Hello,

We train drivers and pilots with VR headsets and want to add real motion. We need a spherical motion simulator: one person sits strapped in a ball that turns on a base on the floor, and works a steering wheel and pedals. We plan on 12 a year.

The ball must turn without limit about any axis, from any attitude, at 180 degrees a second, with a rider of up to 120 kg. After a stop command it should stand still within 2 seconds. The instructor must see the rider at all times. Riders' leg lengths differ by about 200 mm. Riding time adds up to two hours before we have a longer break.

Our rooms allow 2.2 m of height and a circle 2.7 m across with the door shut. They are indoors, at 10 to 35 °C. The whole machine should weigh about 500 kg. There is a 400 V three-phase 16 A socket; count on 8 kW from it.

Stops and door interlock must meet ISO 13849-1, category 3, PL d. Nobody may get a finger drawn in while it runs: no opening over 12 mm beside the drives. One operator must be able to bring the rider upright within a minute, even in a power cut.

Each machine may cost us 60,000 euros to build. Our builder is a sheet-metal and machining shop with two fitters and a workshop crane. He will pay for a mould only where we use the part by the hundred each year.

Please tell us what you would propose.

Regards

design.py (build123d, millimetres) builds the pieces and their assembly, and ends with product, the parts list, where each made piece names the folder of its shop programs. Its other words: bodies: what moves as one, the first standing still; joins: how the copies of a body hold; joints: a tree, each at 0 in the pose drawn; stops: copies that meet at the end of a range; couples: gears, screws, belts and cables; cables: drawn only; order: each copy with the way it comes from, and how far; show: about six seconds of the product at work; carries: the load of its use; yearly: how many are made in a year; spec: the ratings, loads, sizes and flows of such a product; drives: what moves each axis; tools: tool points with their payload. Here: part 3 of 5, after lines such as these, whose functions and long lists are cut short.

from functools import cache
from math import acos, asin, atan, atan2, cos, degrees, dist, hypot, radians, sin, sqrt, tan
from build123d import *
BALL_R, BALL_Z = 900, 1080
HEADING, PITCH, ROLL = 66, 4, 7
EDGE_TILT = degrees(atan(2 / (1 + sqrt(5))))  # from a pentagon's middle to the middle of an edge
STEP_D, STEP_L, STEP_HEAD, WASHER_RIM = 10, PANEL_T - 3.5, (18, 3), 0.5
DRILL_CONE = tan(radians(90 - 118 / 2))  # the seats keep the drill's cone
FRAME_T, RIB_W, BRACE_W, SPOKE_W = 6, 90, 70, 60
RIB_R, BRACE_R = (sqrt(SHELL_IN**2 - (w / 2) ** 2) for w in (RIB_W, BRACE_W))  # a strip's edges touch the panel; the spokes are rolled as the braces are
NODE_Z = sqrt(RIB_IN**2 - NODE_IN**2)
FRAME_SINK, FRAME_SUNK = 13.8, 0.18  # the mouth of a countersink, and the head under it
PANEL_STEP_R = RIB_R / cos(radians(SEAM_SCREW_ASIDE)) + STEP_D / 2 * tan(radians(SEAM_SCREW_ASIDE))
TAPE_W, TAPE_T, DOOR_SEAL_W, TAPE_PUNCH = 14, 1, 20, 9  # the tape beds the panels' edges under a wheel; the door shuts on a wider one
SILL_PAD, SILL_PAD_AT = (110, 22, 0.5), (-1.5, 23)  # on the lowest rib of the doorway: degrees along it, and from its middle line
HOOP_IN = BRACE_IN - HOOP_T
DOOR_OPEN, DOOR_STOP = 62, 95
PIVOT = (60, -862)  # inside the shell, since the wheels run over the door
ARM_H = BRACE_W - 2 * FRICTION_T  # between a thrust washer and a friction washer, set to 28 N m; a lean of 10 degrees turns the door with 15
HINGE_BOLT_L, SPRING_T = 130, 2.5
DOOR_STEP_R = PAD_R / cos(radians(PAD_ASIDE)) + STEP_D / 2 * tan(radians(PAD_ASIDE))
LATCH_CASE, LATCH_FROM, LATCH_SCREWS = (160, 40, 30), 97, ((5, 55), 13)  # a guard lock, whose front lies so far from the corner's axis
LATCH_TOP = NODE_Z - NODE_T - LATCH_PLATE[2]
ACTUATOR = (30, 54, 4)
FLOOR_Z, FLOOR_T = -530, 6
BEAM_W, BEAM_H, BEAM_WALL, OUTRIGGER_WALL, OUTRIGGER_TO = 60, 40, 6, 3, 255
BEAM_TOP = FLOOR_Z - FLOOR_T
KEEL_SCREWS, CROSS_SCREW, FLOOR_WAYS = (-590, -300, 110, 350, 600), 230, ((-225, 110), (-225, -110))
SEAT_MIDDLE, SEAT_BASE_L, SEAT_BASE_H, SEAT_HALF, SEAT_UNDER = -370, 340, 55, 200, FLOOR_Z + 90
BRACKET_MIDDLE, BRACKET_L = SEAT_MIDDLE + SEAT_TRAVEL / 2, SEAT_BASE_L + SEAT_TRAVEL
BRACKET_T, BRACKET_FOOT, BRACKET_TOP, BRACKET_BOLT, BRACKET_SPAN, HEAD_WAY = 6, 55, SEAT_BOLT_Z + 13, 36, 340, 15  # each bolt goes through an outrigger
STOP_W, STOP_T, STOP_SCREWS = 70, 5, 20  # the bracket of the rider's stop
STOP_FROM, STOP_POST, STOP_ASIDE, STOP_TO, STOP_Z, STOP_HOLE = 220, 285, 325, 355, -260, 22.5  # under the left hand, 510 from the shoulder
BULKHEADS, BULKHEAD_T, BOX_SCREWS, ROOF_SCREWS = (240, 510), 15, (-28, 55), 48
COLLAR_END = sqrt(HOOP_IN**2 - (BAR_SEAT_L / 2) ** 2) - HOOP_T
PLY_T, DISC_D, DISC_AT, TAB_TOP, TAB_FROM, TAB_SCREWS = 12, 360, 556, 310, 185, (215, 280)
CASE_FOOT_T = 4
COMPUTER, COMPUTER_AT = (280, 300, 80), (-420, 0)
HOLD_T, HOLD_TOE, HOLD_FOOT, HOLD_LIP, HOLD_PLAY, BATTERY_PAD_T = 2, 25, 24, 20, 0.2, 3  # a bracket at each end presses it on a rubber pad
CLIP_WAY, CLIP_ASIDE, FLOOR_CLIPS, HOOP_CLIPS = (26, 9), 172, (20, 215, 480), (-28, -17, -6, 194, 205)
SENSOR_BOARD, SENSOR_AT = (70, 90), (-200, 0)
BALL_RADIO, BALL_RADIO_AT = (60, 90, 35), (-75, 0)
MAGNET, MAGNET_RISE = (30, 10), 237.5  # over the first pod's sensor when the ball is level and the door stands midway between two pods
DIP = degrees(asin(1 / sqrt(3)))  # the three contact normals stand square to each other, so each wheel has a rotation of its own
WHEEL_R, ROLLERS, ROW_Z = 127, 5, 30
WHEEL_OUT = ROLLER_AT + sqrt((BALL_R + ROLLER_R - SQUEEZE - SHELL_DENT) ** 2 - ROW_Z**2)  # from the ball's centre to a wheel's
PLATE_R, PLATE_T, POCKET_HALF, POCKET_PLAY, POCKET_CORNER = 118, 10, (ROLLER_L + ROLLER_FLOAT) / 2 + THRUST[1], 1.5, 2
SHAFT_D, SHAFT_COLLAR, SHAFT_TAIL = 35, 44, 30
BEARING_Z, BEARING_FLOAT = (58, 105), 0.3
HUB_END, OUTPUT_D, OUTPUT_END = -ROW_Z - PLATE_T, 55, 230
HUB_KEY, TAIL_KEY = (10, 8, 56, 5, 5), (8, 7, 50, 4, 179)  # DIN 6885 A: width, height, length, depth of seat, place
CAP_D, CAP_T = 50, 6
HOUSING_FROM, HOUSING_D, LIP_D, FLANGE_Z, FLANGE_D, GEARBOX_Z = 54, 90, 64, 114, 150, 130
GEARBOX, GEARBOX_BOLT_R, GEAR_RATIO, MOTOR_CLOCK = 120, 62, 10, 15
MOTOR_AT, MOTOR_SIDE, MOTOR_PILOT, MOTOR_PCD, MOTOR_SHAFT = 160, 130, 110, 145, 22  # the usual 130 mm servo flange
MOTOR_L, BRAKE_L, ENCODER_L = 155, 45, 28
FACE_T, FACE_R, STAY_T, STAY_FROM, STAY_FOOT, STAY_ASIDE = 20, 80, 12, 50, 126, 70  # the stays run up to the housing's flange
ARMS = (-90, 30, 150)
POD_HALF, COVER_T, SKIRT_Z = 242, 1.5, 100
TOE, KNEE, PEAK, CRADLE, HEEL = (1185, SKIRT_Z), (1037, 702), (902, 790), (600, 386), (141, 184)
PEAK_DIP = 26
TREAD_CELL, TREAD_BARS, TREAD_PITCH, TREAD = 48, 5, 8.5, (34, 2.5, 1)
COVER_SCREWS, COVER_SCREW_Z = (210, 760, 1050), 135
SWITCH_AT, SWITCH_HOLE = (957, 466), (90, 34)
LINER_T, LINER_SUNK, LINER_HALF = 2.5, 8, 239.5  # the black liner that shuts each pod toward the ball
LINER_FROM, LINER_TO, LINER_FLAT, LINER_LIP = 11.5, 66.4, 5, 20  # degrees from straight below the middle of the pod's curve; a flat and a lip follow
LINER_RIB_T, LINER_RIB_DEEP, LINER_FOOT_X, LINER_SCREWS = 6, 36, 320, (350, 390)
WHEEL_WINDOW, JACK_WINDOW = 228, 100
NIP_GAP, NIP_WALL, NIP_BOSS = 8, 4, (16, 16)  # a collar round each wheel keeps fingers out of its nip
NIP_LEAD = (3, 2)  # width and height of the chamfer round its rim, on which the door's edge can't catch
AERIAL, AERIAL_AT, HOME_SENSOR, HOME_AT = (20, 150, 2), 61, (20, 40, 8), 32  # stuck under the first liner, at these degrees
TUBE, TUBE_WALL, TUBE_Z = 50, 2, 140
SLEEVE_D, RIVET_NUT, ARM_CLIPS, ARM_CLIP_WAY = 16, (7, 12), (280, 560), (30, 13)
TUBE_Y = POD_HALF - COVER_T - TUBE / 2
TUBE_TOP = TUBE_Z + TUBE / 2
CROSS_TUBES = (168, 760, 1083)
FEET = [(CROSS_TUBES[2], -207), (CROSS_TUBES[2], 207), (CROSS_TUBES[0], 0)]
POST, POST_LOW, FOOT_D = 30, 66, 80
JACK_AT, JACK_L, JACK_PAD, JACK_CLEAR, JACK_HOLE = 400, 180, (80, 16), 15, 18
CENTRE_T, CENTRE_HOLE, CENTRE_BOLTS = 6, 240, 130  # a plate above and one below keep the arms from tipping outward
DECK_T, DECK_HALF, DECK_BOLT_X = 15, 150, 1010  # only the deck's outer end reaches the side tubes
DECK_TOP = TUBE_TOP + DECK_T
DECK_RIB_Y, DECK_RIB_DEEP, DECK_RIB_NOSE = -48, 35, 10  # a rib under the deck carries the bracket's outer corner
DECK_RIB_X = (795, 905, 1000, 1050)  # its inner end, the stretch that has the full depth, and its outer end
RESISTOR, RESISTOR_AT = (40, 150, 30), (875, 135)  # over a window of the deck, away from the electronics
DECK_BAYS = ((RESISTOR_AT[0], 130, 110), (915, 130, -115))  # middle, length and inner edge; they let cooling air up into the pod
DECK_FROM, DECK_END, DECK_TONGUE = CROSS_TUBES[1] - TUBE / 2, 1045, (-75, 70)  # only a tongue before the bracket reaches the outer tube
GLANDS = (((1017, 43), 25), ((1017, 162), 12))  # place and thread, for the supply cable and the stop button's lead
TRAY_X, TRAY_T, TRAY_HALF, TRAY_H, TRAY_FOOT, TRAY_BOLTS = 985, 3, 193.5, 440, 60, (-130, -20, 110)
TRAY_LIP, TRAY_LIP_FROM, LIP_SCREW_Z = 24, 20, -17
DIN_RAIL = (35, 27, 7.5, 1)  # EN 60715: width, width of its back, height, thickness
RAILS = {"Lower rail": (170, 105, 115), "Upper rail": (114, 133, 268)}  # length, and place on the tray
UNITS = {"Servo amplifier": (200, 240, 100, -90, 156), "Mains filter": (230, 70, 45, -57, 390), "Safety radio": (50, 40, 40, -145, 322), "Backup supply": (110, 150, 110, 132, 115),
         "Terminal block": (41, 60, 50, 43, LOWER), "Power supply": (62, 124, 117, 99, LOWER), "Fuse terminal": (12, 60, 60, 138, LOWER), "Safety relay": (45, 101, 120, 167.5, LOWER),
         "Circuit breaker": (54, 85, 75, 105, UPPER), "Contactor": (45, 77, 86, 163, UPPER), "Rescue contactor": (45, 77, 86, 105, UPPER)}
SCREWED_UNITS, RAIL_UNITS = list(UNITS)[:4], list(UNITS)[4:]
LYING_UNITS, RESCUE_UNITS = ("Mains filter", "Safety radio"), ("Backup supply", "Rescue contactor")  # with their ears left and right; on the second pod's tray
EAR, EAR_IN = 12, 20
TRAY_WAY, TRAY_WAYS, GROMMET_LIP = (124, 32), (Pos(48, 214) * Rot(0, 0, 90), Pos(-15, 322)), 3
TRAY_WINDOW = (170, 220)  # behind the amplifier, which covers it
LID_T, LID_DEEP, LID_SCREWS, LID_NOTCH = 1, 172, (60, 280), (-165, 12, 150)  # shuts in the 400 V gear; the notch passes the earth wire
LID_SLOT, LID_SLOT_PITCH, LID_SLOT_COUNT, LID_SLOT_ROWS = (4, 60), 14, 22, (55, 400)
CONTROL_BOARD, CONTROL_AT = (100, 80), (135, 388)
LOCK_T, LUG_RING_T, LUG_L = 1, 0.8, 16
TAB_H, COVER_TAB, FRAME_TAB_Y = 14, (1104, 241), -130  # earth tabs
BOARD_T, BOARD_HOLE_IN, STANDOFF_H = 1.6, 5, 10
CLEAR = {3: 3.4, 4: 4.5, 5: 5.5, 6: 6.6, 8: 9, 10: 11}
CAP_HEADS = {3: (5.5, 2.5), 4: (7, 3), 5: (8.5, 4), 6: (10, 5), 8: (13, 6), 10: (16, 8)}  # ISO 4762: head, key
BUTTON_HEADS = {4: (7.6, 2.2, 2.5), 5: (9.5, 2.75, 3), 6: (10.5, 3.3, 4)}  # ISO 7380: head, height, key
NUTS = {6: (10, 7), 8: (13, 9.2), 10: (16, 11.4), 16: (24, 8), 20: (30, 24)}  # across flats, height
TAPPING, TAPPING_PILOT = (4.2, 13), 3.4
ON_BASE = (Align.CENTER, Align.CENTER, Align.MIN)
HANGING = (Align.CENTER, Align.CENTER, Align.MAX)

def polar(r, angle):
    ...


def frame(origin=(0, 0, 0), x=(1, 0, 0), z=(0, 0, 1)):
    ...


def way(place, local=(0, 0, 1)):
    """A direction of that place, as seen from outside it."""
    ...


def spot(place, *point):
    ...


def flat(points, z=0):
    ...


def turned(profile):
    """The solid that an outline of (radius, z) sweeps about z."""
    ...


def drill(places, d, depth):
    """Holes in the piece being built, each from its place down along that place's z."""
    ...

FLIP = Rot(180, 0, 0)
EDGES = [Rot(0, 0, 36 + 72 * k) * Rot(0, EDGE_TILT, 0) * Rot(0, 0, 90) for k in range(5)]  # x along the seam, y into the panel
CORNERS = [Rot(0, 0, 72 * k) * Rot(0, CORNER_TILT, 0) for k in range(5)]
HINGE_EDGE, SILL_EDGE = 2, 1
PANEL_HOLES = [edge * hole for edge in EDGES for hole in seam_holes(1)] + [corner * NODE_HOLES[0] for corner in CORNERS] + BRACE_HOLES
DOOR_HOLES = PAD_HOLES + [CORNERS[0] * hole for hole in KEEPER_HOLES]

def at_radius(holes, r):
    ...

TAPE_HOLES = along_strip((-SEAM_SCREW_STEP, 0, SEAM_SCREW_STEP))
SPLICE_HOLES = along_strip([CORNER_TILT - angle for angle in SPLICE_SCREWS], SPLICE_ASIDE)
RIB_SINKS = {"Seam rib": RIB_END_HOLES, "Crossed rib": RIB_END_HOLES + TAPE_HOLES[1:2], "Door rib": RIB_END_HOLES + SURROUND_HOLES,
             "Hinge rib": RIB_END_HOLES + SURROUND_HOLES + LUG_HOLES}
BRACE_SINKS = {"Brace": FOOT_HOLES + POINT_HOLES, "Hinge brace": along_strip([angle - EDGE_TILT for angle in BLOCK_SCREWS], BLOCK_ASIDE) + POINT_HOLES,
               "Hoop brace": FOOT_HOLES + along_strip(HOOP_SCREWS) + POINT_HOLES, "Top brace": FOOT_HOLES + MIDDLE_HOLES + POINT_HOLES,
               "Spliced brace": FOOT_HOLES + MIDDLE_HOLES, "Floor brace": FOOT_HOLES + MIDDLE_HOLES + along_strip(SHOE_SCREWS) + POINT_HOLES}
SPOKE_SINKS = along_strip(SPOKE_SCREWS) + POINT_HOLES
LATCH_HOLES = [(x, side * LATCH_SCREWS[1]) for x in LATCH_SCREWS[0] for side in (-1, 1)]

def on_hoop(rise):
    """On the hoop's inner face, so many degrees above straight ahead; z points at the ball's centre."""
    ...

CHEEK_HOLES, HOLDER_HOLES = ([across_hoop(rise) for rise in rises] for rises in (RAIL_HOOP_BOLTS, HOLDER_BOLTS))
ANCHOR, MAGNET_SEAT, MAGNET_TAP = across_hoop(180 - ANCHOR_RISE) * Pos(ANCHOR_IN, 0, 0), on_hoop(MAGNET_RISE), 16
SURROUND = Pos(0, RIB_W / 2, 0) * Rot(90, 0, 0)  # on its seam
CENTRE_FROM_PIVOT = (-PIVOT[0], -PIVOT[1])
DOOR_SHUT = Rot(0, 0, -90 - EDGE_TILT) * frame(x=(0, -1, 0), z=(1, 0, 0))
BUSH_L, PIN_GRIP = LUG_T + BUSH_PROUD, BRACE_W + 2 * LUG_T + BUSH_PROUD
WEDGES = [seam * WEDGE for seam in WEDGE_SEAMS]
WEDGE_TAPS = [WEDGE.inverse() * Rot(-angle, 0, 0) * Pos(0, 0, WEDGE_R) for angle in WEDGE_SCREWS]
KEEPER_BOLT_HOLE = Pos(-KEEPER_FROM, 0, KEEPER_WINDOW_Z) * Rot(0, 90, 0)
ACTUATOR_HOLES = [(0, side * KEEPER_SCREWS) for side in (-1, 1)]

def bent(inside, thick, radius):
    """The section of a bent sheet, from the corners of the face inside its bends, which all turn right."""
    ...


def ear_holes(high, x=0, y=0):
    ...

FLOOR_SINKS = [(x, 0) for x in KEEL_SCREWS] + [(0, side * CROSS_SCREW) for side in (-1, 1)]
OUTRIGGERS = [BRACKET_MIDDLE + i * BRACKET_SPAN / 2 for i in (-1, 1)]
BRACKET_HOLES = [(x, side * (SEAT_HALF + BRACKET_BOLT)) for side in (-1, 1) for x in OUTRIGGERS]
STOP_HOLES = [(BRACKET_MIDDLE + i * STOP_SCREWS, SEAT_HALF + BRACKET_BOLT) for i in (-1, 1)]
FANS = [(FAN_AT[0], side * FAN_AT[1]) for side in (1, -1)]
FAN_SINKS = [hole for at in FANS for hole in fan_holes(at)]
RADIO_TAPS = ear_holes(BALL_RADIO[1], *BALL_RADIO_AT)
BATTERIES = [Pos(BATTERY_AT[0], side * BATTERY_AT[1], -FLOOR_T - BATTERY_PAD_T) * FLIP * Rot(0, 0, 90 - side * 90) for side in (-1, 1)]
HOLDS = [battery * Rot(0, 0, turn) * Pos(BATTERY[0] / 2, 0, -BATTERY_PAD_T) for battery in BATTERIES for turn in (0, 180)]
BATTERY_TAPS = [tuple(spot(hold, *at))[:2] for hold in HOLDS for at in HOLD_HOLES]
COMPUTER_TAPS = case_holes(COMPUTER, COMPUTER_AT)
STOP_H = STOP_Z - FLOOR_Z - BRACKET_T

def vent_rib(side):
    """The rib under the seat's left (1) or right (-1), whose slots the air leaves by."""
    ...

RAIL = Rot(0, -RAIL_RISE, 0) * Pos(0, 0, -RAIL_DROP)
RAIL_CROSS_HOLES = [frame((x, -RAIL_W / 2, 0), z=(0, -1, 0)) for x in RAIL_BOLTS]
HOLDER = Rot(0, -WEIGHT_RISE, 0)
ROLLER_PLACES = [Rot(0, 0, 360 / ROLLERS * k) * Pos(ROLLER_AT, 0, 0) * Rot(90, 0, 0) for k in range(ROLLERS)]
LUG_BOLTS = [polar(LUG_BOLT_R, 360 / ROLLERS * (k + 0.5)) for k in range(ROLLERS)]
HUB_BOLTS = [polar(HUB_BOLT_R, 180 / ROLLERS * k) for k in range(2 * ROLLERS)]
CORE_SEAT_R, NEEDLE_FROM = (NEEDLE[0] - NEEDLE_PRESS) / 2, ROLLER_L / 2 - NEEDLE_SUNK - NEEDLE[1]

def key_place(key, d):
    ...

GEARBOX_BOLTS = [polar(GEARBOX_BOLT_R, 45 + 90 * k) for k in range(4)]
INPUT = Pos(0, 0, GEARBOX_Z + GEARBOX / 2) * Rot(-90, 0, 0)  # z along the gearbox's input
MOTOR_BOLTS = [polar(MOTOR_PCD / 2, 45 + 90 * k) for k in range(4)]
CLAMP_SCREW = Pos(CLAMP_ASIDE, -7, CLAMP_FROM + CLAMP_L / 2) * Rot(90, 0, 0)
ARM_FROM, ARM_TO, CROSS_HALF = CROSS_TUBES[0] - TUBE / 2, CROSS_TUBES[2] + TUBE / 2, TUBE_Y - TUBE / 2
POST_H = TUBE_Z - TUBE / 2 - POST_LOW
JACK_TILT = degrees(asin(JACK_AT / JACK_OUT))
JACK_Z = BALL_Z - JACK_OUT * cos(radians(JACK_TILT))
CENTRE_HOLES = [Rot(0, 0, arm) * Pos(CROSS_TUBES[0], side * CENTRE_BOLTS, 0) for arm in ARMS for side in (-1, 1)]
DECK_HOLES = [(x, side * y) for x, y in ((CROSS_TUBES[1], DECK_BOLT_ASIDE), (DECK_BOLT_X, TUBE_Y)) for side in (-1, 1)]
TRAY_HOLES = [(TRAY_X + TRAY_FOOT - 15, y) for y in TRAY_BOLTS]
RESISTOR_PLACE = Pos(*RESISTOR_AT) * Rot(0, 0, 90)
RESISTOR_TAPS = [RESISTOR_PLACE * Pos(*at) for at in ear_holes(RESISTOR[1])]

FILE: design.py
def make_deck():
    with BuildPart() as deck:
        with BuildSketch() as outline:
            with Locations((DECK_FROM, 0)):
                Rectangle(DECK_END - DECK_FROM, 2 * DECK_HALF, align=(Align.MIN, Align.CENTER))
            with Locations((DECK_END, 0)):
                Rectangle(DECK_END - RESISTOR_AT[0], 2 * TUBE_Y + 40, align=(Align.MAX, Align.CENTER))
            with Locations((CROSS_TUBES[2], sum(DECK_TONGUE) / 2)):
                Rectangle(TUBE, DECK_TONGUE[1] - DECK_TONGUE[0], align=(Align.MAX, Align.CENTER))
            for x, long, edge in DECK_BAYS:
                with Locations((x, edge)):
                    Rectangle(long, TUBE_Y, align=(Align.CENTER, Align.MIN if edge > 0 else Align.MAX), mode=Mode.SUBTRACT)
            fillet(outline.vertices(), 15)
            with Locations(*RESISTOR_TAPS):
                Circle(2, mode=Mode.SUBTRACT)
            with Locations(*DECK_HOLES):
                Circle(CLEAR[10] / 2, mode=Mode.SUBTRACT)
            with Locations(*TRAY_HOLES):
                Circle(3, mode=Mode.SUBTRACT)
            for at, thread in GLANDS:
                with Locations(at):
                    Circle(thread / 2 + 11, mode=Mode.SUBTRACT)
        extrude(amount=DECK_T)
    return deck.part


def make_deck_rib():
    """Flat: x outward, y up to the deck."""
    inner, deep_from, deep_to, outer = DECK_RIB_X
    with BuildPart() as part:
        with BuildSketch():
            Polygon((inner, 0), (inner, -DECK_RIB_NOSE), (deep_from, -DECK_RIB_DEEP), (deep_to, -DECK_RIB_DEEP), (outer, -DECK_RIB_NOSE), (outer, 0), align=None)
        extrude(amount=DECK_T)
    return part.part


# ================================================================ Pod covers
def treads(flat, keep_clear=()):
    """x, y and angle of each bar that fits on a flat face: cells of five, turned by turns."""
    long, wide, high = TREAD
    with BuildSketch() as room:
        add(flat)
        offset(amount=-4 * COVER_T, kind=Kind.INTERSECTION)
    face, box, bars = room.face(), flat.bounding_box(), []
    cells = round(box.diagonal / TREAD_CELL / 2) + 1
    for i in range(-cells, cells + 1):
        for j in range(-cells, cells + 1):
            middle, angle = box.center() + Vector(i - j, i + j) * (TREAD_CELL / sqrt(2)), 45 if (i + j) % 2 else -45
            for k in range(TREAD_BARS):
                at = middle + Vector(polar((k - TREAD_BARS // 2) * TREAD_PITCH, angle + 90))
                points = [at + Vector(polar(step * (long / 2 + high), angle)) for step in (-1, -0.5, 0, 0.5, 1)]
                if box.min.X < at.X < box.max.X and box.min.Y < at.Y < box.max.Y and all(face.is_inside(p) for p in points[::4]) \
                        and all(abs(p.X - x) > dx or abs(p.Y - y) > dy for p in points for x, y, dx, dy in keep_clear):
                    bars.append((round(at.X, 2), round(at.Y, 2), angle))
    return bars


def embossed(sheet, *fields):
    """The sheet with its bars raised. A field is a list of bars and the place of the flat underside that they stand on."""
    long, wide, high = TREAD
    foot = Wire.make_rect(long + 2 * high, wide + 2 * high)
    hood = Solid.make_loft([foot, Pos(0, 0, high) * Wire.make_rect(long, wide)], True).faces().sort_by(Axis.Z)[1:]
    faces = list(sheet.faces())
    for bars, onto in fields:
        for z in (0, COVER_T):
            level = Plane(onto).offset(z)
            flat = next(f for f in faces if f.geom_type == GeomType.PLANE and f.is_coplanar(level))
            places = [onto * Pos(x, y, z) * Rot(0, 0, angle) for x, y, angle in bars]
            faces.remove(flat)
            faces += [Face(flat.outer_wire(), [*flat.inner_wires(), *(place * foot for place in places)]), *(place * face for place in places for face in hood)]
    return Part([Solid(Shell(faces))])


SIDE_HOLES = [(x, COVER_SCREW_Z) for x in COVER_SCREWS]


def pod_side_outline():
    with BuildSketch() as outline:
        with BuildLine():
            Polyline(HEEL, (HEEL[0], SKIRT_Z), TOE, KNEE, PEAK)
            ThreePointArc(PEAK, CRADLE, HEEL)
        make_face()
    return outline.sketch


@cache
def side_treads(switch):
    clear = [(x, y, 12, 12) for x, y in SIDE_HOLES] + [(*SWITCH_AT, SWITCH_HOLE[0] / 2 + 16, SWITCH_HOLE[1] / 2 + 14)] * switch
    return treads(pod_side_outline(), clear)


@cache
def pod_side(switch):
    with BuildPart() as side:
        extrude(pod_side_outline(), amount=COVER_T)
        with Locations(*SIDE_HOLES):
            Hole(CLEAR[5] / 2)
        if switch:
            with Locations(SWITCH_AT):
                Box(*SWITCH_HOLE, 3 * COVER_T, mode=Mode.SUBTRACT)
    return embossed(side.part, (side_treads(switch), Location()))


def make_right_pod_side():
    return pod_side(False)


def make_left_pod_side():
    return mirror(pod_side(False), Plane.YZ)


def make_switch_pod_side():
    return mirror(pod_side(True), Plane.YZ)


# The front's own axes: x across, y up its slope from the skirt, z outward from its inner face.
FRONT_HALF, FRONT_BEND_R = POD_HALF - COVER_T, 3
FRONT_SLOPE, TOP_SLOPE = (degrees(atan2(b[1] - a[1], a[0] - b[0])) for a, b in ((TOE, KNEE), (KNEE, PEAK)))
FRONT_BEND = FRONT_SLOPE - TOP_SLOPE
SET_BACK = (FRONT_BEND_R + COVER_T) * tan(radians(FRONT_BEND / 2))
FRONT_L, TOP_L = (hypot(a[0] - b[0], a[1] - b[1]) - SET_BACK for a, b in ((TOE, KNEE), (KNEE, PEAK)))
TOP_PLACE = Pos(0, FRONT_L, -FRONT_BEND_R) * Rot(-FRONT_BEND, 0, 0) * Pos(0, 0, FRONT_BEND_R)


def pod_front_outline(top):
    with BuildSketch() as outline:
        if top:
            with BuildLine():
                Polyline((-FRONT_HALF, TOP_L), (-FRONT_HALF, 0), (FRONT_HALF, 0), (FRONT_HALF, TOP_L))
                ThreePointArc((FRONT_HALF, TOP_L), (0, TOP_L - PEAK_DIP), (-FRONT_HALF, TOP_L))
            make_face()
        else:
            Rectangle(2 * FRONT_HALF, FRONT_L, align=(Align.CENTER, Align.MIN))
    return outline.sketch


def front_treads(top):
    return treads(pod_front_outline(top), [(0, 0 if top else FRONT_L, FRONT_HALF, 5 * COVER_T)])


def make_pod_front():
    with BuildPart() as front:
        extrude(pod_front_outline(False), amount=COVER_T)
        revolve(front.faces().sort_by(Axis.Y)[-1], Axis((0, FRONT_L, -FRONT_BEND_R), (-1, 0, 0)), FRONT_BEND)
        extrude(TOP_PLACE * pod_front_outline(True), amount=COVER_T)
    return embossed(front.part, (front_treads(False), Location()), (front_treads(True), TOP_PLACE))


# ================================================================ Pod liners, in the arm's axes
POD_CURVE = Edge.make_three_point_arc(HEEL, CRADLE, PEAK)
LINER_CENTRE, LINER_R = POD_CURVE.arc_center, POD_CURVE.radius + LINER_SUNK


def liner_point(angle, under=0):
    """x and z, so many degrees up the liner and so far under its face."""
    return LINER_CENTRE + Vector(polar(LINER_R + under, angle - 90))


def on_liner(angle, under=0):
    """x runs up the liner, and z points at the ball."""
    x, z, _ = liner_point(angle, under)
    return Pos(x, 0, z) * Rot(0, -angle, 0)


def liner_angle(tilt):
    """Where a line from the ball's centre, so many degrees from straight down, meets the liner."""
    off = (Vector(0, BALL_Z) - LINER_CENTRE).dot(Vector(polar(1, tilt)))
    return tilt + degrees(asin(off / LINER_R))


WHEEL_ANGLE, JACK_ANGLE = liner_angle(90 - DIP), liner_angle(JACK_TILT)
LINER_WINDOWS = [(WHEEL_ANGLE, WHEEL_WINDOW), (JACK_ANGLE, JACK_WINDOW)]
NIP_SCREW_AT = (WHEEL_WINDOW / 2 + NIP_WALL + NIP_BOSS[0] / 2 - 3) / sqrt(2)
NIP_SCREWS = [(WHEEL_ANGLE + i * degrees(NIP_SCREW_AT / LINER_R), j * NIP_SCREW_AT) for i in (-1, 1) for j in (-1, 1)]
NIP_HOLES = [on_liner(angle) * Pos(0, y, 0) for angle, y in NIP_SCREWS]


def make_pod_liner():
    with BuildPart() as liner:
        with BuildSketch(Plane.XZ):
            with BuildLine():
                curve = CenterArc(LINER_CENTRE, LINER_R, LINER_FROM - 90, LINER_TO - LINER_FROM)
                flat = PolarLine(curve @ 1, LINER_FLAT, LINER_TO)
                knee = JernArc(flat @ 1, flat % 1, 2 * LINER_T, -LINER_TO)
                PolarLine(knee @ 1, LINER_LIP, 0)
                offset(amount=LINER_T, side=Side.RIGHT)
            make_face()
        extrude(amount=LINER_HALF, both=True)
        for angle, d in LINER_WINDOWS:
            drill([on_liner(angle)], d, 20)
        drill(NIP_HOLES, CLEAR[4], 2 * LINER_T)
    return liner.part


LINER_FOOT_HOLE = (LINER_FOOT_X, COVER_SCREW_Z)
LINER_PILOTS = [(TRAY_X + LIP_SCREW_Z, DECK_TOP + y) for y in LINER_SCREWS]


def make_liner_rib():
    """Flat: x outward, y up. Its foot is screwed to the side tube, and its strut to the tray's lip."""
    ends, (x, low), high = (LINER_FROM + 1.5, LINER_TO - 1), LINER_PILOTS[0], LINER_PILOTS[1][1]
    with BuildPart() as part:
        with BuildSketch():
            with BuildLine():
                RadiusArc(liner_point(ends[0], LINER_T), liner_point(ends[1], LINER_T), -LINER_R - LINER_T)
                Polyline(liner_point(ends[1], LINER_T), liner_point(ends[1], 12), liner_point(ends[1] - 5, LINER_RIB_DEEP))
                RadiusArc(liner_point(ends[1] - 5, LINER_RIB_DEEP), liner_point(ends[0] + 9, LINER_RIB_DEEP), LINER_R + LINER_RIB_DEEP)
                Polyline(liner_point(ends[0] + 9, LINER_RIB_DEEP), (LINER_FOOT_X + 14, COVER_SCREW_Z - 12), (LINER_FOOT_X - 14, COVER_SCREW_Z - 12),
                         liner_point(ends[0], 12), liner_point(ends[0], LINER_T))
            make_face()
            Polygon((x + 8, low - 10), (x + 8, high + 10), liner_point(56, 20), liner_point(51, 20), align=None)
            with Locations(LINER_FOOT_HOLE):
                Circle(CLEAR[5] / 2, mode=Mode.SUBTRACT)
            with Locations(*LINER_PILOTS):
                Circle(TAPPING_PILOT / 2, mode=Mode.SUBTRACT)
        extrude(amount=LINER_RIB_T)
    return part.part


def make_nip_collar():
    """Stands on the liner round the wheel's window, square to the ball."""
    (boss, high), outside = NIP_BOSS, WHEEL_WINDOW / 2 + NIP_WALL
    rim = Pos(0, 0, BALL_Z) * Rot(0, DIP - 90, 0) * Pos(0, 0, -sqrt((BALL_R + NIP_GAP) ** 2 - (WHEEL_WINDOW / 2) ** 2))
    with BuildPart() as collar:
        with Locations(rim):
            add(turned([(0, 0), (outside - NIP_LEAD[0], 0), (outside, -NIP_LEAD[1]), (outside, -WHEEL_R / 2), (0, -WHEEL_R / 2)]))
        with Locations(*at_radius(NIP_HOLES, high)):
            Cylinder(boss / 2, 2 * high, align=HANGING)
        drill([rim], WHEEL_WINDOW, WHEEL_R)
        with Locations((LINER_CENTRE.X, 0, LINER_CENTRE.Y)):
            Cylinder(LINER_R, 2 * LINER_HALF, rotation=(90, 0, 0), mode=Mode.INTERSECT)
        drill(NIP_HOLES, TAPPING_PILOT, high - 3)
    return collar.part


def stuck_under(size):
    with BuildPart() as part:
        Box(*size, align=HANGING)
        fillet(part.edges().filter_by(Axis.Z), 4)
    return part.part


# ================================================================ Electrics of the base
# The tray's own axes: x across, y up from the deck, z outward from the face that carries the units.
def board_holes(size, at=(0, 0)):
    return [(at[0] + i * (size[0] / 2 - BOARD_HOLE_IN), at[1] + j * (size[1] / 2 - BOARD_HOLE_IN)) for i in (-1, 1) for j in (-1, 1)]


def eared_holes(wide, high):
    return [hole for x in ([EAR_IN - wide / 2, wide / 2 - EAR_IN] if wide > 100 else [0]) for hole in ear_holes(high, x)]


def unit_size(name):
    wide, high, deep = UNITS[name][:3]
    return (high, wide, deep) if name in LYING_UNITS else (wide, high, deep)


def rail_holes(long):
    return [(side * (long / 2 - 12), 0) for side in (-1, 1)]


ON_TRAY = {name: Pos(x, y) * Rot(0, 0, 90 * (name in LYING_UNITS)) for name, (*_, x, y) in {**UNITS, **RAILS}.items()}
FIXINGS = {**{name: flat(eared_holes(*unit_size(name)[:2]), 2) for name in SCREWED_UNITS}, **{name: flat(rail_holes(size[0]), DIN_RAIL[3]) for name, size in RAILS.items()}}
UNIT_TAPS = [tuple((ON_TRAY[name] * screw).position)[:2] for name, screws in FIXINGS.items() for screw in screws]
EARTH_TAPS = [(58, 55), (-150, 17)]  # for the incoming earth, and for the wire on to frame and cover


def tray_window():
    with BuildSketch() as window:
        with Locations(ON_TRAY["Servo amplifier"]):
            RectangleRounded(*TRAY_WINDOW, 20)
    return window.sketch


def on_lips(heights):
    return [frame((side * TRAY_HALF, y, LIP_SCREW_Z), x=(0, 1, 0), z=(side, 0, 0)) for side in (-1, 1) for y in heights]


def tray_way(grow):
    with BuildSketch() as slot:
        SlotOverall(*(size + 2 * grow for size in TRAY_WAY))
    return slot.sketch


def make_tray():
    with BuildPart() as tray:
        extrude(Plane.YZ * bent([(TRAY_H, 0), (TRAY_T, 0), (TRAY_T, TRAY_FOOT)], TRAY_T, TRAY_T), amount=TRAY_HALF - 3 * TRAY_T, both=True)
        lips = [(-TRAY_HALF + TRAY_T, -TRAY_LIP), (-TRAY_HALF + TRAY_T, -TRAY_T), (TRAY_HALF - TRAY_T, -TRAY_T), (TRAY_HALF - TRAY_T, -TRAY_LIP)]
        extrude(Plane.XZ.offset(-TRAY_H) * bent(lips, TRAY_T, TRAY_T), amount=TRAY_H - TRAY_LIP_FROM, dir=(0, -1, 0))
        drill([Pos(*at) for at in UNIT_TAPS + EARTH_TAPS], 4, TRAY_T + 1)
        drill([Pos(*at) for at in board_holes(CONTROL_BOARD, CONTROL_AT)], 3, TRAY_T + 1)
        drill([Pos(y, 0, x - TRAY_X) * Rot(90, 0, 0) for x, y in TRAY_HOLES], CLEAR[6], TRAY_T + 1)
        for (x, y), thread in GLANDS:
            drill([Pos(y, 0, x - TRAY_X) * Rot(90, 0, 0)], thread + 0.5, TRAY_T + 1)
        for opening in (tray_window(), *(at * tray_way(0) for at in TRAY_WAYS)):
            extrude(opening, amount=-TRAY_T, mode=Mode.SUBTRACT)
        drill(on_lips(LID_SCREWS), 4, TRAY_T + 1)
        drill(on_lips(LINER_SCREWS), CLEAR[4], TRAY_T + 1)
    return tray.part


# The lid's front leans as the pod's does. Its own axes: x across, y up the slope from the lower corner, z outward from the inner face.
LID_LEAN = 90 - FRONT_SLOPE
LID = Pos(0, LID_T, LID_DEEP) * Rot(-LID_LEAN, 0, 0)
LID_L = (TRAY_H - LID_T) / cos(radians(LID_LEAN))
LID_HALF, LID_CORNER, LID_SILL = TRAY_HALF - 2 * LID_T, 4, TRAY_FOOT + 4


def lid_side():
    """The corners of a side, as y and z of the tray, with a tab for each screw."""
    low, high = ([tuple(spot(LID, 0, y, z))[1:] for z in (LID_T, -LID_CORNER)] for y in (LID_CORNER, LID_L - LID_CORNER))
    back, tip = -2 * TRAY_T, 1 - TRAY_LIP
    tabs = [corner for y in LID_SCREWS for corner in ((y - 10, back), (y - 10, tip), (y + 10, tip), (y + 10, back))]
    return [*low, (low[1][0], back), *tabs, (high[1][0], back), *high[::-1]]


def lid_slots():
    with BuildSketch() as slots:
        with Locations(*((0, y) for y in LID_SLOT_ROWS)):
            with GridLocations(LID_SLOT_PITCH, 0, LID_SLOT_COUNT, 1):
                SlotOverall(*LID_SLOT[::-1], rotation=90)
    return slots.sketch


def make_tray_lid():
    top = spot(LID, 0, LID_L, 0)
    notch, wide, to = LID_NOTCH
    with BuildPart() as lid:
        sides = [(-TRAY_HALF, -2 * LID_DEEP), (-TRAY_HALF, 0), (TRAY_HALF, 0), (TRAY_HALF, -2 * LID_DEEP)]
        extrude(LID * Plane.XZ.location * bent(sides, LID_T, LID_T), amount=TRAY_H + LID_DEEP, both=True)
        with BuildSketch(Plane.YZ):
            Polygon(*lid_side(), align=None)
        extrude(amount=TRAY_HALF + 2 * LID_T, both=True, mode=Mode.INTERSECT)
        section = bent([(LID_T, LID_SILL), (LID_T, LID_DEEP), (top.Y, top.Z), (top.Y, -TRAY_T)], LID_T, LID_T)
        extrude(Plane.YZ * section, amount=LID_HALF, both=True)
        extrude(LID * lid_slots(), amount=2 * LID_T, both=True, mode=Mode.SUBTRACT)
        with Locations((notch, 0, to)):
            Box(wide, 4 * LID_T, to, align=HANGING, mode=Mode.SUBTRACT)
        drill(on_lips(LID_SCREWS), CLEAR[4], 2 * LID_T)
    return lid.part


def make_grommet():
    with BuildPart() as grommet:
        extrude(Pos(0, 0, 1.5) * tray_way(GROMMET_LIP - 1.5), amount=-TRAY_T - 3)
        extrude(tray_way(GROMMET_LIP), amount=-TRAY_T, mode=Mode.SUBTRACT)
        extrude(tray_way(0), amount=-TRAY_T)
        extrude(tray_way(-1.5), amount=2 * TRAY_T, both=True, mode=Mode.SUBTRACT)
    return grommet.part


def make_unit(name):
    return (eared if name in SCREWED_UNITS else railed)(*unit_size(name))


def din_rail(long):
    wide, back, high, thick = DIN_RAIL
    with BuildPart() as rail:
        with BuildSketch(Plane.YZ):
            Rectangle(back, high, align=(Align.CENTER, Align.MIN))
            with Locations((0, high)):
                Rectangle(wide, thick, align=(Align.CENTER, Align.MAX))
                Rectangle(back - 2 * thick, high - thick, align=(Align.CENTER, Align.MAX), mode=Mode.SUBTRACT)
        extrude(amount=long / 2, both=True)
        drill(flat(rail_holes(long)), CLEAR[4], 2 * thick)
    return rail.part


def make_lower_rail():
    return din_rail(RAILS["Lower rail"][0])


def make_upper_rail():
    return din_rail(RAILS["Upper rail"][0])


def railed(wide, high, deep):
    """A unit on a DIN rail, whose flanges its two sprung claws hold. z = 0 is the tray."""
    rail, _, top, thick = DIN_RAIL
    claw = [(rail / 2, top), (rail / 2, top - thick), (rail / 2 - 0.6, top - thick), (rail / 2, top - 4), (rail / 2 + 1.5, top - 4), (rail / 2 + 1.5, top)]
    with BuildPart() as unit:
        with BuildSketch(Plane.YZ):
            Polygon(*claw, align=None)
            mirror(about=Plane.YZ)
        extrude(amount=wide / 2, both=True)
        with Locations((0, 0, top)):
            Box(wide, high, deep - 10, align=ON_BASE)
            Box(wide, 45, deep, align=ON_BASE)
    return unit.part


def eared(wide, high, deep):
    """A cased electrical unit with two ears, and its terminal blocks or, where it runs warm, fins."""
    with BuildPart() as unit:
        Box(wide, high + 2 * EAR, 2, align=ON_BASE)
        Box(wide, high, deep - 10, align=ON_BASE)
        with Locations((0, 0, deep - 10)):
            if wide > 100:
                with GridLocations(wide / 14, 0, 10, 1):
                    Box(3, high - 6, 10, align=ON_BASE)
            else:
                Box(wide - 6, high / 2, 10, align=ON_BASE)
        drill(flat(eared_holes(wide, high)), CLEAR[4], 3)
    return unit.part


def circuit_board(size):
    with BuildPart() as board:
        with BuildSketch():
            Rectangle(*size)
            with Locations(*board_holes(size)):
                Circle(1.6, mode=Mode.SUBTRACT)
        extrude(amount=BOARD_T)
    return board.part


def make_control_board():
    return circuit_board(CONTROL_BOARD)


def make_sensor_board():
    return circuit_board(SENSOR_BOARD)


def make_main_switch():
    long, wide = (size - 0.4 for size in SWITCH_HOLE)
    with BuildPart() as switch:
        Box(long + 22, wide + 12, 6, align=ON_BASE)
        chamfer(switch.edges().group_by(Axis.Z)[-1], 2)
        Box(long, wide, 30, align=HANGING)
        with BuildSketch(Plane.XZ):
            Polygon((-30, 6), (30, 6), (30, 14), (0, 9), (-30, 8), align=None)
            Polygon((-long / 2 - 0.8, -COVER_T), (-long / 2, -12), (long / 2, -12), (long / 2 + 0.8, -COVER_T), align=None)
        extrude(amount=12, both=True)
    return switch.part


def make_gland(thread, cable):
    """Drawn up on its cable; its thread points to -z."""
    with BuildPart() as gland:
        with BuildSketch():
            RegularPolygon(thread / 2 + 3, 6, major_radius=False)
        extrude(amount=thread * 0.7)
        with Locations((0, 0, thread * 0.7)):
            Cone(thread / 2 + 3, thread / 2, thread * 0.4, align=ON_BASE)
        Cylinder(thread / 2, 11, align=HANGING)
        Hole(cable / 2)
    return gland.part


def make_earth_lug():
    with BuildPart() as lug:
        with BuildSketch():
            Circle(4.5)
            Rectangle(4, LUG_L, align=(Align.CENTER, Align.MIN))
            Circle(2.15, mode=Mode.SUBTRACT)
        extrude(amount=LUG_RING_T)
        with Locations((0, LUG_L - 4, 2.4)):
            Cylinder(2.3, 8, rotation=(90, 0, 0))
    return lug.part


def make_earth_tab():
    """A weld stud with a 6.3 mm blade for push-on sleeves."""
    with BuildPart() as tab:
        Cylinder(6, 1, align=ON_BASE)
        Box(6.3, 0.8, TAB_H, align=ON_BASE)
    return tab.part


def make_stop_button():
    return turned([(0, -38), (11, -38), (11, 0), (15, 0), (15, 6), (9, 6), (9, 16), (20, 18), (20, 24), (12, 30), (0, 31)])


def make_stop_box():
    with BuildPart() as box:
        Box(70, 70, 50, align=ON_BASE)
        fillet(box.edges().filter_by(Axis.Z), 8)
        drill([Pos(0, 0, 50)], 22, 40)
        with Locations(Pos(-12, 35, 28) * Rot(-90, 0, 0)):
            Cylinder(8, 5, align=ON_BASE)  # resets the stop, and while it is held lets the ball creep with the door open
        with Locations(Pos(18, 35, 28) * Rot(-90, 0, 0)):
            Cylinder(7, 4, align=ON_BASE)  # the key switch for a rescue
        with Locations(Pos(-35, 0, 25) * Rot(0, -90, 0)):
            Cone(9, 5, 8, align=ON_BASE)  # the thumb stick that then turns the ball
    return box.part


def make_mains_plug():
    """IEC 60309, five pins, along z from its cable's end."""
    return turned([(0, 0), (14, 0), (18, 20), (28, 45), (31, 95), (34, 95), (34, 103), (28, 103), (28, 140), (25, 140), (25, 105), (0, 105)])


# ================================================================ Standard parts
def screw(head, d, length, key, top):
    tip = min(0.6, d * 0.12)
    with BuildPart() as part:
        add(turned([*head, (d / 2, -length + tip), (d / 2 - tip, -length), (0, -length)]))
        with BuildSketch(Plane.XY.offset(top)):
            RegularPolygon(key / 2, 6, major_radius=False)
        extrude(amount=-0.4 * d, mode=Mode.SUBTRACT)
    return part.part


def cap_screw(d, length):
    head, key = CAP_HEADS[d]
    return screw([(0, d), (head * 0.45, d), (head / 2, d * 0.9), (head / 2, 0), (d / 2, 0)], d, length, key, d)


def button_screw(d, length):
    head, high, key = BUTTON_HEADS[d]
    return screw([(0, high), (head * 0.2, high), (head * 0.45, high * 0.4), (head / 2, high * 0.15), (head / 2, 0), (d / 2, 0)], d, length, key, high)


def sunk_screw(d, length):
    return screw([(0, 0), (1.12 * d, 0), (d / 2, -0.62 * d)], d, length, round(0.63 * d), 0)


def stepped_screw(bush, length):
    """Its step ends at z = 0, and the rubber round the step is so wide."""
    head, high = STEP_HEAD
    top, rim = STEP_L + high, STEP_L - WASHER_RIM
    rubber = [(head / 2, rim), (bush / 2, rim - (head - bush) / 2 * DRILL_CONE), (bush / 2, 1)]  # squeezed into its seat, and drawn as one with the screw
    return screw([(0, top), (head * 0.4, top), *rubber, (STEP_D / 2, 0), (4, 0)], 8, length, 5, top)


def wood_screw(d, length):
    return turned([(0, 0), (d, 0), (d / 2, -d / 2), (d / 2, 1.2 * d - length), (0.15, -length), (0, -length)])


def tapping_screw(d, length):
    return turned([(0, 3.5), (2.6, 3.5), (4, 2), (4, 0), (d / 2, 0), (d / 2, 0.8 * d - length), (0.4, -length), (0, -length)])


def nut(d, flats, high):
    with BuildPart() as part:
        with BuildSketch():
            RegularPolygon(flats / 2, 6, major_radius=False)
            Circle(d / 2, mode=Mode.SUBTRACT)
        extrude(amount=high)
    return part.part


def lock_nut(d):
    flats, high = NUTS[d]
    with BuildPart() as part:
        add(nut(d, flats, 0.74 * high))
        add(turned([(d / 2, 0), (flats * 0.47, 0), (flats * 0.47, 0.74 * high), (flats * 0.4, high), (d / 2, high)]))
    return part.part


def make_standoff():
    with BuildPart() as part:
        with BuildSketch():
            RegularPolygon(2.75, 6, major_radius=False)
        extrude(amount=STANDOFF_H)
        Cylinder(1.5, 5, align=HANGING)
        drill([Pos(0, 0, STANDOFF_H)], 3, 7)
    return part.part


def inner_ring(bearing):
    bore, outside, wide = bearing
    race = bore + 0.32 * (outside - bore)
    return turned([(bore / 2, 0), (race / 2, 0), (race / 2, wide / 2 - 1), (race / 2 + 1, wide / 2), (race / 2, wide / 2 + 1), (race / 2, wide), (bore / 2, wide)])


def outer_ring(bearing):
    """With the balls and the seals, which lie a little under its faces."""
    bore, outside, wide = bearing
    race, rim = (bore + 0.32 * (outside - bore)) / 2 + 0.03, (outside - 0.25 * (outside - bore)) / 2
    return turned([(race, 0.3), (rim, 0.3), (rim, 0), (outside / 2, 0), (outside / 2, wide), (rim, wide), (rim, wide - 0.3), (race, wide - 0.3),
                   (race, wide / 2 + 1), (race + 1, wide / 2), (race, wide / 2 - 1)])


# ================================================================ Where the copies stand
def distinct(places):
    kept = []
    for place in places:
        if all((way(place) - way(other)).length > 0.01 for other in kept):
            kept.append(place)
    return kept


def within(outer, inner):
    return [a * b for a in outer for b in inner]


CENTRE = Vector(0, 0, BALL_Z)
BALL = Pos(CENTRE) * Rot(0, 0, HEADING) * Rot(0, PITCH, 0) * Rot(ROLL, 0, 0)
X, Y, Z = Vector(1, 0, 0), Vector(0, 1, 0), Vector(0, 0, 1)
COS, SIN = polar(1, EDGE_TILT)
# Four faces each on the equator (the first is the door), on the cross circle and on the hoop
FACES = [BALL * frame(x=a * i * COS - b * j * SIN, z=a * i * SIN + b * j * COS) for a, b in ((X, Y), (Y, Z), (Z, X)) for i in (-1, 1) for j in (-1, 1)]
SEAMS, NODES = distinct(within(FACES, EDGES)), distinct(within(FACES, CORNERS))
HINGE = BALL * Pos(*PIVOT)

PIN_HEAD = HINGE * Pos(0, 0, BRACE_W / 2 + BUSH_L)
SWUNG = HINGE * Rot(0, 0, DOOR_OPEN)
DOOR = SWUNG * Pos(*CENTRE_FROM_PIVOT) * DOOR_SHUT
LATCH = FACES[0] * CORNERS[0]
FLOOR, CONTROLS, WEIGHTS = BALL * Pos(0, 0, FLOOR_Z), BALL * RAIL, BALL * HOLDER
BEAMS = BALL * Pos(0, 0, BEAM_TOP - BEAM_H / 2)
BAR = WEIGHTS * Rot(0, 90, 0)
DISC = WEIGHTS * frame((DISC_AT, 0, 0), x=(0, -1, 0), z=(-1, 0, 0))
UPRIGHT = Rot(90, 0, 0)  # stands a flat piece in the plane of the hoop
BULKHEAD_PLACES = [CONTROLS * frame((x, 0, 0), x=(0, 1, 0), z=(1, 0, 0)) for x in BULKHEADS]

PODS = [Rot(0, 0, arm) for arm in ARMS]
NORMALS = [way(pod, (cos(radians(DIP)), 0, -sin(radians(DIP)))) for pod in PODS]
DRIVES = [frame(CENTRE + NORMALS[k] * WHEEL_OUT, x=NORMALS[k], z=NORMALS[(k + 1) % 3]) for k in range(3)]
GEARS = within(DRIVES, [Rot(0, 0, MOTOR_CLOCK)])
MOTORS = within(GEARS, [INPUT * Pos(0, 0, MOTOR_AT)])
BRACKETS = within(DRIVES, [Rot(0, 0, 45) * Pos(0, 0, FLANGE_Z - FACE_T)])
ROWS = within(DRIVES, [Rot(0, 0, 180) * Pos(0, 0, ROW_Z), Pos(0, 0, -ROW_Z) * FLIP])
ROLLS = within(ROWS, ROLLER_PLACES)
ROLLER_SEATS = within(ROLLS, [end * Pos(0, 0, NEEDLE_FROM) for end in (Location(), FLIP)])
SHAFT_SEATS = within(DRIVES, [Pos(0, 0, z) for z in BEARING_Z])
SHAFT_ENDS = within(DRIVES, [Pos(0, 0, HUB_END) * FLIP, Pos(0, 0, OUTPUT_END)])
TRAYS = within(PODS, [frame((TRAY_X, 0, DECK_TOP), x=Y, z=X)])
ACROSS = [Pos(x, 0, TUBE_Z) * Rot(0, 0, 90) for x in (*CROSS_TUBES, JACK_AT)]
RIGHT, LEFT = frame((0, -FRONT_HALF, 0), z=-Y), frame((0, FRONT_HALF, 0), x=-X, z=Y)
FRONT = frame((TOE[0], 0, TOE[1]), x=Y, z=(sin(radians(FRONT_SLOPE)), 0, cos(radians(FRONT_SLOPE)))) * Pos(0, 0, -COVER_T)
SWITCH = PODS[0] * LEFT * Pos(-SWITCH_AT[0], SWITCH_AT[1], COVER_T)
TUBE_LOW = TUBE_Z - TUBE / 2
CENTRE_SLEEVES, DECK_SLEEVES = at_radius(CENTRE_HOLES, TUBE_LOW), within(PODS, flat(DECK_HOLES, TUBE_LOW))
COVER_HOLES = within(PODS, [side * Pos(i * x, y, 0) for side, i in ((RIGHT, 1), (LEFT, -1)) for x, y in SIDE_HOLES])
CONTROL_POSTS, SENSOR_POSTS = within(TRAYS[:1], flat(board_holes(CONTROL_BOARD, CONTROL_AT))), within([FLOOR], flat(board_holes(SENSOR_BOARD, SENSOR_AT)))
UNIT_TRAYS = {**dict.fromkeys(RESCUE_UNITS, TRAYS[1:2]), "Servo amplifier": TRAYS, "Upper rail": TRAYS[:2]}
UNIT_PLACES = {name: within(UNIT_TRAYS.get(name, TRAYS[:1]), [place]) for name, place in ON_TRAY.items()}
EARTHS = [tray * Pos(*at) * Rot(0, 0, 90) for at in EARTH_TAPS for tray in TRAYS]
LINKED_SIDES = ((0, 1), (1, -1), (1, 1), (2, -1))  # arm and side of the tubes that carry cables
STOP_BOX = Pos(-1270, -860, 0) * Rot(0, 0, -28)
PLUG = frame((-1050, -1715, 34), x=Z, z=-X)
CHEEK_BOLTS = within([CONTROLS], RAIL_CROSS_HOLES) + within([BALL], CHEEK_HOLES)
HOLDER_BOLT_PLACES = within([BALL], HOLDER_HOLES)
LINER_FEET = within(PODS, [frame((LINER_FOOT_X, side * CROSS_HALF, COVER_SCREW_Z), z=(0, -side, 0)) for side in (-1, 1)])
DOOR_SEAMS, SHUT_SEAMS, SPLICED = SEAMS[:5], SEAMS[5:], 5
CROSSED_SEAMS = [seam for seam in SHUT_SEAMS if max(abs(way(seam).dot(way(BALL, axis))) for axis in (X, Y, Z)) > 0.99]
STRIPS = {"Seam rib": [seam for seam in SHUT_SEAMS if seam not in CROSSED_SEAMS], "Crossed rib": CROSSED_SEAMS,
          "Door rib": DOOR_SEAMS[:HINGE_EDGE] + DOOR_SEAMS[HINGE_EDGE + 1:], "Hinge rib": [DOOR_SEAMS[HINGE_EDGE]], "Corner plate": NODES,
          "Brace": FACES[1:4:2], "Hinge brace": [FACES[2]], "Hoop brace": FACES[8:], "Top brace": [FACES[7]], "Spliced brace": [FACES[SPLICED]],
          "Floor brace": FACES[4:8:2], "Spoke": within(FACES[4:8], [Rot(0, 0, 72)]), "Mirrored spoke": within(FACES[4:8], [Rot(0, 0, -72)])}
STRIP_SCREWS = {name: at_radius(holes, r - FRAME_SUNK) for sinks, r in (
    (RIB_SINKS, RIB_R), ({"Corner plate": [Location()]}, NODE_Z + FRAME_T), (BRACE_SINKS, BRACE_R), ({"Spoke": SPOKE_SINKS, "Mirrored spoke": SPOKE_SINKS}, BRACE_R))
    for name, holes in sinks.items()}
POINTS = FACES[1:SPLICED] + FACES[SPLICED + 1:] + STRIPS["Spoke"] + STRIPS["Mirrored spoke"]
ACTUATOR_PLACE = DOOR * CORNERS[0] * KEEPER_BOLT_HOLE
STOP_BRACKET = FLOOR * Pos(BRACKET_MIDDLE, 0, BRACKET_T)
HOME_MAGNET = BALL * MAGNET_SEAT * Pos(0, 0, MAGNET[0] ** 2 / 8 / HOOP_IN)
STOP_CLIPS = [STOP_BRACKET * frame((0, STOP_POST + STOP_T, STOP_H / 3), x=Z, z=Y), FLOOR * Pos(BALL_RADIO_AT[0] + 20, 115, 0) * Rot(0, 0, 90)]

PLACES = {
    "Side tube": within(PODS, [Pos(0, side * TUBE_Y, TUBE_Z) for side in (-1, 1)]),
    "Inner tube": within(PODS, ACROSS[:1]),
    "Deck tube": within(PODS, ACROSS[1:2]),
    "Cross tube": within(PODS, ACROSS[2:3]),
    "Jack tube": within(PODS, ACROSS[3:]),
    "Fitted sleeve": CENTRE_SLEEVES,
    "Crush sleeve": DECK_SLEEVES,
    "Frame earth tab": within(PODS, [frame((ARM_TO, FRAME_TAB_Y, TUBE_Z), x=Y, z=X)]),
    "Rivet nut": [hole * FLIP for hole in COVER_HOLES],
    "Liner nut": within(LINER_FEET, [FLIP]),
    "Foot post": within(PODS, [*flat(FEET, POST_LOW), Pos(JACK_AT, 0, TUBE_TOP + POST_H) * FLIP]),
    "Levelling foot": within(PODS, flat(FEET)),
    "Foot nut": within(PODS, flat(FEET, POST_LOW - NUTS[16][1])),
    "Jack": within(PODS, [Pos(JACK_AT, 0, JACK_Z)]),
    "Jack nut": within(PODS, [Pos(JACK_AT, 0, TUBE_LOW) * FLIP]),
    "Centre plate": [Pos(0, 0, z) for z in (TUBE_LOW - CENTRE_T, TUBE_TOP)],
    "Deck": within(PODS, [Pos(0, 0, TUBE_TOP)]),
    "Deck rib": within(PODS, [Pos(0, DECK_RIB_Y + DECK_T / 2, TUBE_TOP) * UPRIGHT]),
    "Fitted bolt": at_radius(CENTRE_SLEEVES, TUBE + CENTRE_T),
    "Fitted washer": within(at_radius(CENTRE_SLEEVES, -CENTRE_T), [FLIP]),
    "Frame bolt": at_radius(DECK_SLEEVES, TUBE + DECK_T),
    "Frame nut": within(at_radius(CENTRE_SLEEVES, -CENTRE_T - 2) + DECK_SLEEVES, [FLIP]),
    "Bracket face": BRACKETS,
    "Bracket stay": within(BRACKETS, [Pos(STAY_FROM, side * STAY_ASIDE + STAY_T / 2, FACE_T) * UPRIGHT for side in (-1, 1)]),
    "Bearing housing": GEARS,
    "Wheel shaft": DRIVES,
    "Shaft bearing inner": SHAFT_SEATS,
    "Shaft bearing outer": SHAFT_SEATS,
    "Hub key": within(DRIVES, [key_place(HUB_KEY, SHAFT_D)]),
    "Gearbox key": within(DRIVES, [key_place(TAIL_KEY, SHAFT_TAIL)]),
    "Gearbox case": GEARS,
    "Gearbox output": DRIVES,
    "Gearbox input": within(GEARS, [INPUT]),
    "Clamp screw": within(GEARS, [INPUT * CLAMP_SCREW]),
    "Gearbox screw": within(GEARS, [place * FLIP for place in flat(GEARBOX_BOLTS, FLANGE_Z - FACE_T)]),
    "Motor stator": MOTORS,
    "Motor rotor": MOTORS,
    "Motor brake": within(MOTORS, [Pos(0, 0, MOTOR_L)]),
    "Motor encoder": within(MOTORS, [Pos(0, 0, MOTOR_L + BRAKE_L)]),
    "Motor screw": within(MOTORS, flat(MOTOR_BOLTS, 12)),
    "Wheel hub": DRIVES,
    "Inner wheel plate": ROWS,
    "Outer wheel plate": within(ROWS[1::2], [FLIP]),
    "Back wheel plate": within(ROWS[::2], [FLIP]),
    "Roller core": ROLLS,
    "Roller tyre": ROLLS,
    "Roller axle": ROLLS,
    "Needle bearing": ROLLER_SEATS,
    "Lug screw": within(ROWS, flat(LUG_BOLTS, PLATE_T)),
    "Hub screw": within(ROWS[1::2], flat(HUB_BOLTS, PLATE_T)),
    "Shaft cap": SHAFT_ENDS,
    "Shaft lock washer": at_radius(SHAFT_ENDS, CAP_T),
    "Shaft cap screw": at_radius(SHAFT_ENDS, CAP_T + LOCK_T),
    "Tray": TRAYS,
    "Grommet": within(TRAYS, TRAY_WAYS[:1]) + within(TRAYS[:1], TRAY_WAYS[1:]),
    "Tray screw": within(PODS, flat(TRAY_HOLES, DECK_TOP + TRAY_T)),
    **UNIT_PLACES,
    "Unit screw": [screw for name, screws in FIXINGS.items() for screw in within(UNIT_PLACES[name], screws)],
    "Braking resistor": within(PODS, [Pos(0, 0, DECK_TOP) * RESISTOR_PLACE]),
    "Resistor screw": within(PODS, at_radius(RESISTOR_TAPS, DECK_TOP + 2)),
    "Earth washer": EARTHS,
    "Earth lug": at_radius(EARTHS, LOCK_T),
    "Earth screw": at_radius(EARTHS, LOCK_T + LUG_RING_T),
    "Control board": [TRAYS[0] * Pos(*CONTROL_AT, STANDOFF_H)],
    "Standoff": CONTROL_POSTS + SENSOR_POSTS,
    "Board screw": within(CONTROL_POSTS + SENSOR_POSTS, [Pos(0, 0, STANDOFF_H + BOARD_T)]),
    "Supply gland": [PODS[0] * Pos(*GLANDS[0][0], DECK_TOP) * FLIP],
    "Supply gland nut": [PODS[0] * Pos(*GLANDS[0][0], DECK_TOP + TRAY_T)],
    "Lead gland": [PODS[0] * Pos(*GLANDS[1][0], DECK_TOP) * FLIP],
    "Lead gland nut": [PODS[0] * Pos(*GLANDS[1][0], DECK_TOP + TRAY_T)],
    "Arm clip": [PODS[k] * Pos(x, side * TUBE_Y, TUBE_TOP) for k, side in LINKED_SIDES for x in ARM_CLIPS],
    "Tray lid": TRAYS,
    "Lid screw": within(TRAYS, at_radius(on_lips(LID_SCREWS), LID_T)),
    "Pod liner": PODS,
    "Liner rib": within(PODS, [Pos(0, y, 0) * UPRIGHT for y in (LINER_RIB_T - CROSS_HALF, CROSS_HALF)]),
    "Nip collar": PODS,
    "Collar screw": within(within(PODS, at_radius(NIP_HOLES, -LINER_T)), [FLIP]),
    "Aerial": [PODS[0] * on_liner(AERIAL_AT, LINER_T)],
    "Home sensor": [PODS[0] * on_liner(HOME_AT, LINER_T)],
    "Liner screw": within(TRAYS, on_lips(LINER_SCREWS)),
    "Liner foot screw": at_radius(LINER_FEET, LINER_RIB_T),
    "Pod front": within(PODS, [FRONT]),
    "Right pod side": within(PODS, [RIGHT]),
    "Left pod side": within(PODS[1:], [LEFT]),
    "Switch pod side": within(PODS[:1], [LEFT]),
    "Cover earth tab": within(PODS, [RIGHT * Pos(*COVER_TAB) * FLIP]),
    "Cover screw": at_radius(COVER_HOLES, COVER_T),
    "Main switch": [SWITCH],
    "Stop box": [STOP_BOX],
    "Stop button": [STOP_BOX * Pos(0, 0, 50)],
    "Mains plug": [PLUG],
    "Front hoop": [BALL],
    "Rear hoop": [BALL],
    **STRIPS,
    "Corner gusset": within(POINTS, CORNERS[:1]),
    "Latch gusset": [LATCH],
    "Splice plate": [FACES[SPLICED] * CORNERS[0]],
    "Spoke plate": FACES[4:8],
    "Cross plate": within([FACES[1], FACES[4], FACES[5]], [Rot(0, -EDGE_TILT, 0)]),
    "Beam shoe": STRIPS["Floor brace"],
    "Hinge block": STRIPS["Hinge rib"],
    "Door surround": within(DOOR_SEAMS, [SURROUND]),
    "Frame screw": [screw for name, holes in STRIP_SCREWS.items() for screw in within(STRIPS[name], holes)],
    "Splice screw": within([FACES[SPLICED]], at_radius(SPLICE_HOLES, BRACE_R)),
    "Latch plate": [LATCH],
    "Keel": [BEAMS],
    "Cross beam": [BEAMS * Rot(0, 0, turn) for turn in (-90, 90)],
    "Outrigger": [BEAMS * Pos(x, 0, 0) * Rot(0, 0, turn) for x in OUTRIGGERS for turn in (-90, 90)],
    "Bar seat": [BAR * Pos(0, 0, COLLAR_END)],
    "Seam tape": SHUT_SEAMS,
    "Door seal": DOOR_SEAMS,
    "Tape screw": [seam * hole for seam in SEAMS for hole in at_radius(TAPE_HOLES[::2 if seam in CROSSED_SEAMS else 1], RIB_R + TAPE_T)],
    "Sill pad": [DOOR_SEAMS[SILL_EDGE] * Rot(0, SILL_PAD_AT[0], 0) * Pos(0, SILL_PAD_AT[1], 0)],
    "Head pad": [BALL],
    "Home magnet": [HOME_MAGNET],
    "Magnet screw": at_radius([HOME_MAGNET], MAGNET[1]),
    "Duct seal": [BALL * vent_rib(side) for side in (1, -1)],
    "Left vent duct": [BALL],
    "Right vent duct": [BALL],
    "Fan": within([FLOOR], flat(FANS, -FLOOR_T)),
    "Fan screw": within([FLOOR], flat(FAN_SINKS)),
    "Panel": FACES[1:],
    "Panel screw": within(FACES[1:], at_radius(PANEL_HOLES, PANEL_STEP_R)),
    "Door panel": [DOOR],
    "Door screw": within([DOOR], at_radius(DOOR_HOLES, DOOR_STEP_R)),
    "Hinge arm": [SWUNG],
    "Hinge bolt": [PIN_HEAD],
    "Hinge bush": [PIN_HEAD * FLIP],
    "Thrust washer": [HINGE * Pos(0, 0, ARM_H / 2)],
    "Friction washer": [HINGE * Pos(0, 0, -BRACE_W / 2)],
    "Hinge spring": [PIN_HEAD * Pos(0, 0, -PIN_GRIP) * FLIP],
    "Hinge nut": [PIN_HEAD * Pos(0, 0, -PIN_GRIP - SPRING_T) * FLIP],
    "Door wedge": within([DOOR], WEDGES),
    "Wedge screw": within([DOOR], within(WEDGES, WEDGE_TAPS)),
    "Keeper": [DOOR * CORNERS[0]],
    "Door actuator": [ACTUATOR_PLACE],
    "Actuator screw": within([ACTUATOR_PLACE], flat(ACTUATOR_HOLES, ACTUATOR[2])),
    "Latch case": [LATCH],
    "Latch bolt": [LATCH],
    "Latch screw": within([LATCH], [place * FLIP for place in flat(LATCH_HOLES, LATCH_TOP - LATCH_CASE[2])]),
    "Floor": [FLOOR],
    "Floor screw": within([FLOOR], flat(FLOOR_SINKS)),
    "Floor grommet": within([FLOOR], flat(FLOOR_WAYS)),
    "Battery pad": within([FLOOR], BATTERIES),
    "Battery": within([FLOOR], BATTERIES),
    "Battery bracket": within([FLOOR], HOLDS),
    "Battery screw": within([FLOOR], [place * FLIP for place in flat(BATTERY_TAPS, -FLOOR_T - HOLD_T)]),
    "Computer": [FLOOR * Pos(*COMPUTER_AT)],
    "Case screw": within([FLOOR], flat(COMPUTER_TAPS, CASE_FOOT_T)),
    "Sensor board": [FLOOR * Pos(*SENSOR_AT, STANDOFF_H)],
    "Ball radio": [FLOOR * Pos(*BALL_RADIO_AT)],
    "Radio screw": within([FLOOR], flat(RADIO_TAPS, 2)),
    "Cable clip": within([FLOOR], flat((x, side * CLIP_ASIDE) for x in FLOOR_CLIPS for side in (-1, 1))) + within([BALL], [on_hoop(rise) for rise in HOOP_CLIPS]),
    "Seat bracket": [FLOOR * Pos(BRACKET_MIDDLE, side * SEAT_HALF, 0) * Rot(0, 0, 90 - side * 90) for side in (-1, 1)],
    "Bracket bolt": within([FLOOR], [place * FLIP for place in flat(BRACKET_HOLES, -FLOOR_T - OUTRIGGER_WALL)]),
    "Bracket nut": within([FLOOR], flat(BRACKET_HOLES, BRACKET_T)),
    "Stop bracket": [STOP_BRACKET],
    "Stop screw": within([FLOOR], [place * FLIP for place in flat(STOP_HOLES, -FLOOR_T)]),
    "Stop nut": within([FLOOR], flat(STOP_HOLES, BRACKET_T + STOP_T)),
    "Stop clip": STOP_CLIPS,
    "Seat": [BALL],
    "Lap belt": [BALL],
    "Crotch strap": [BALL],
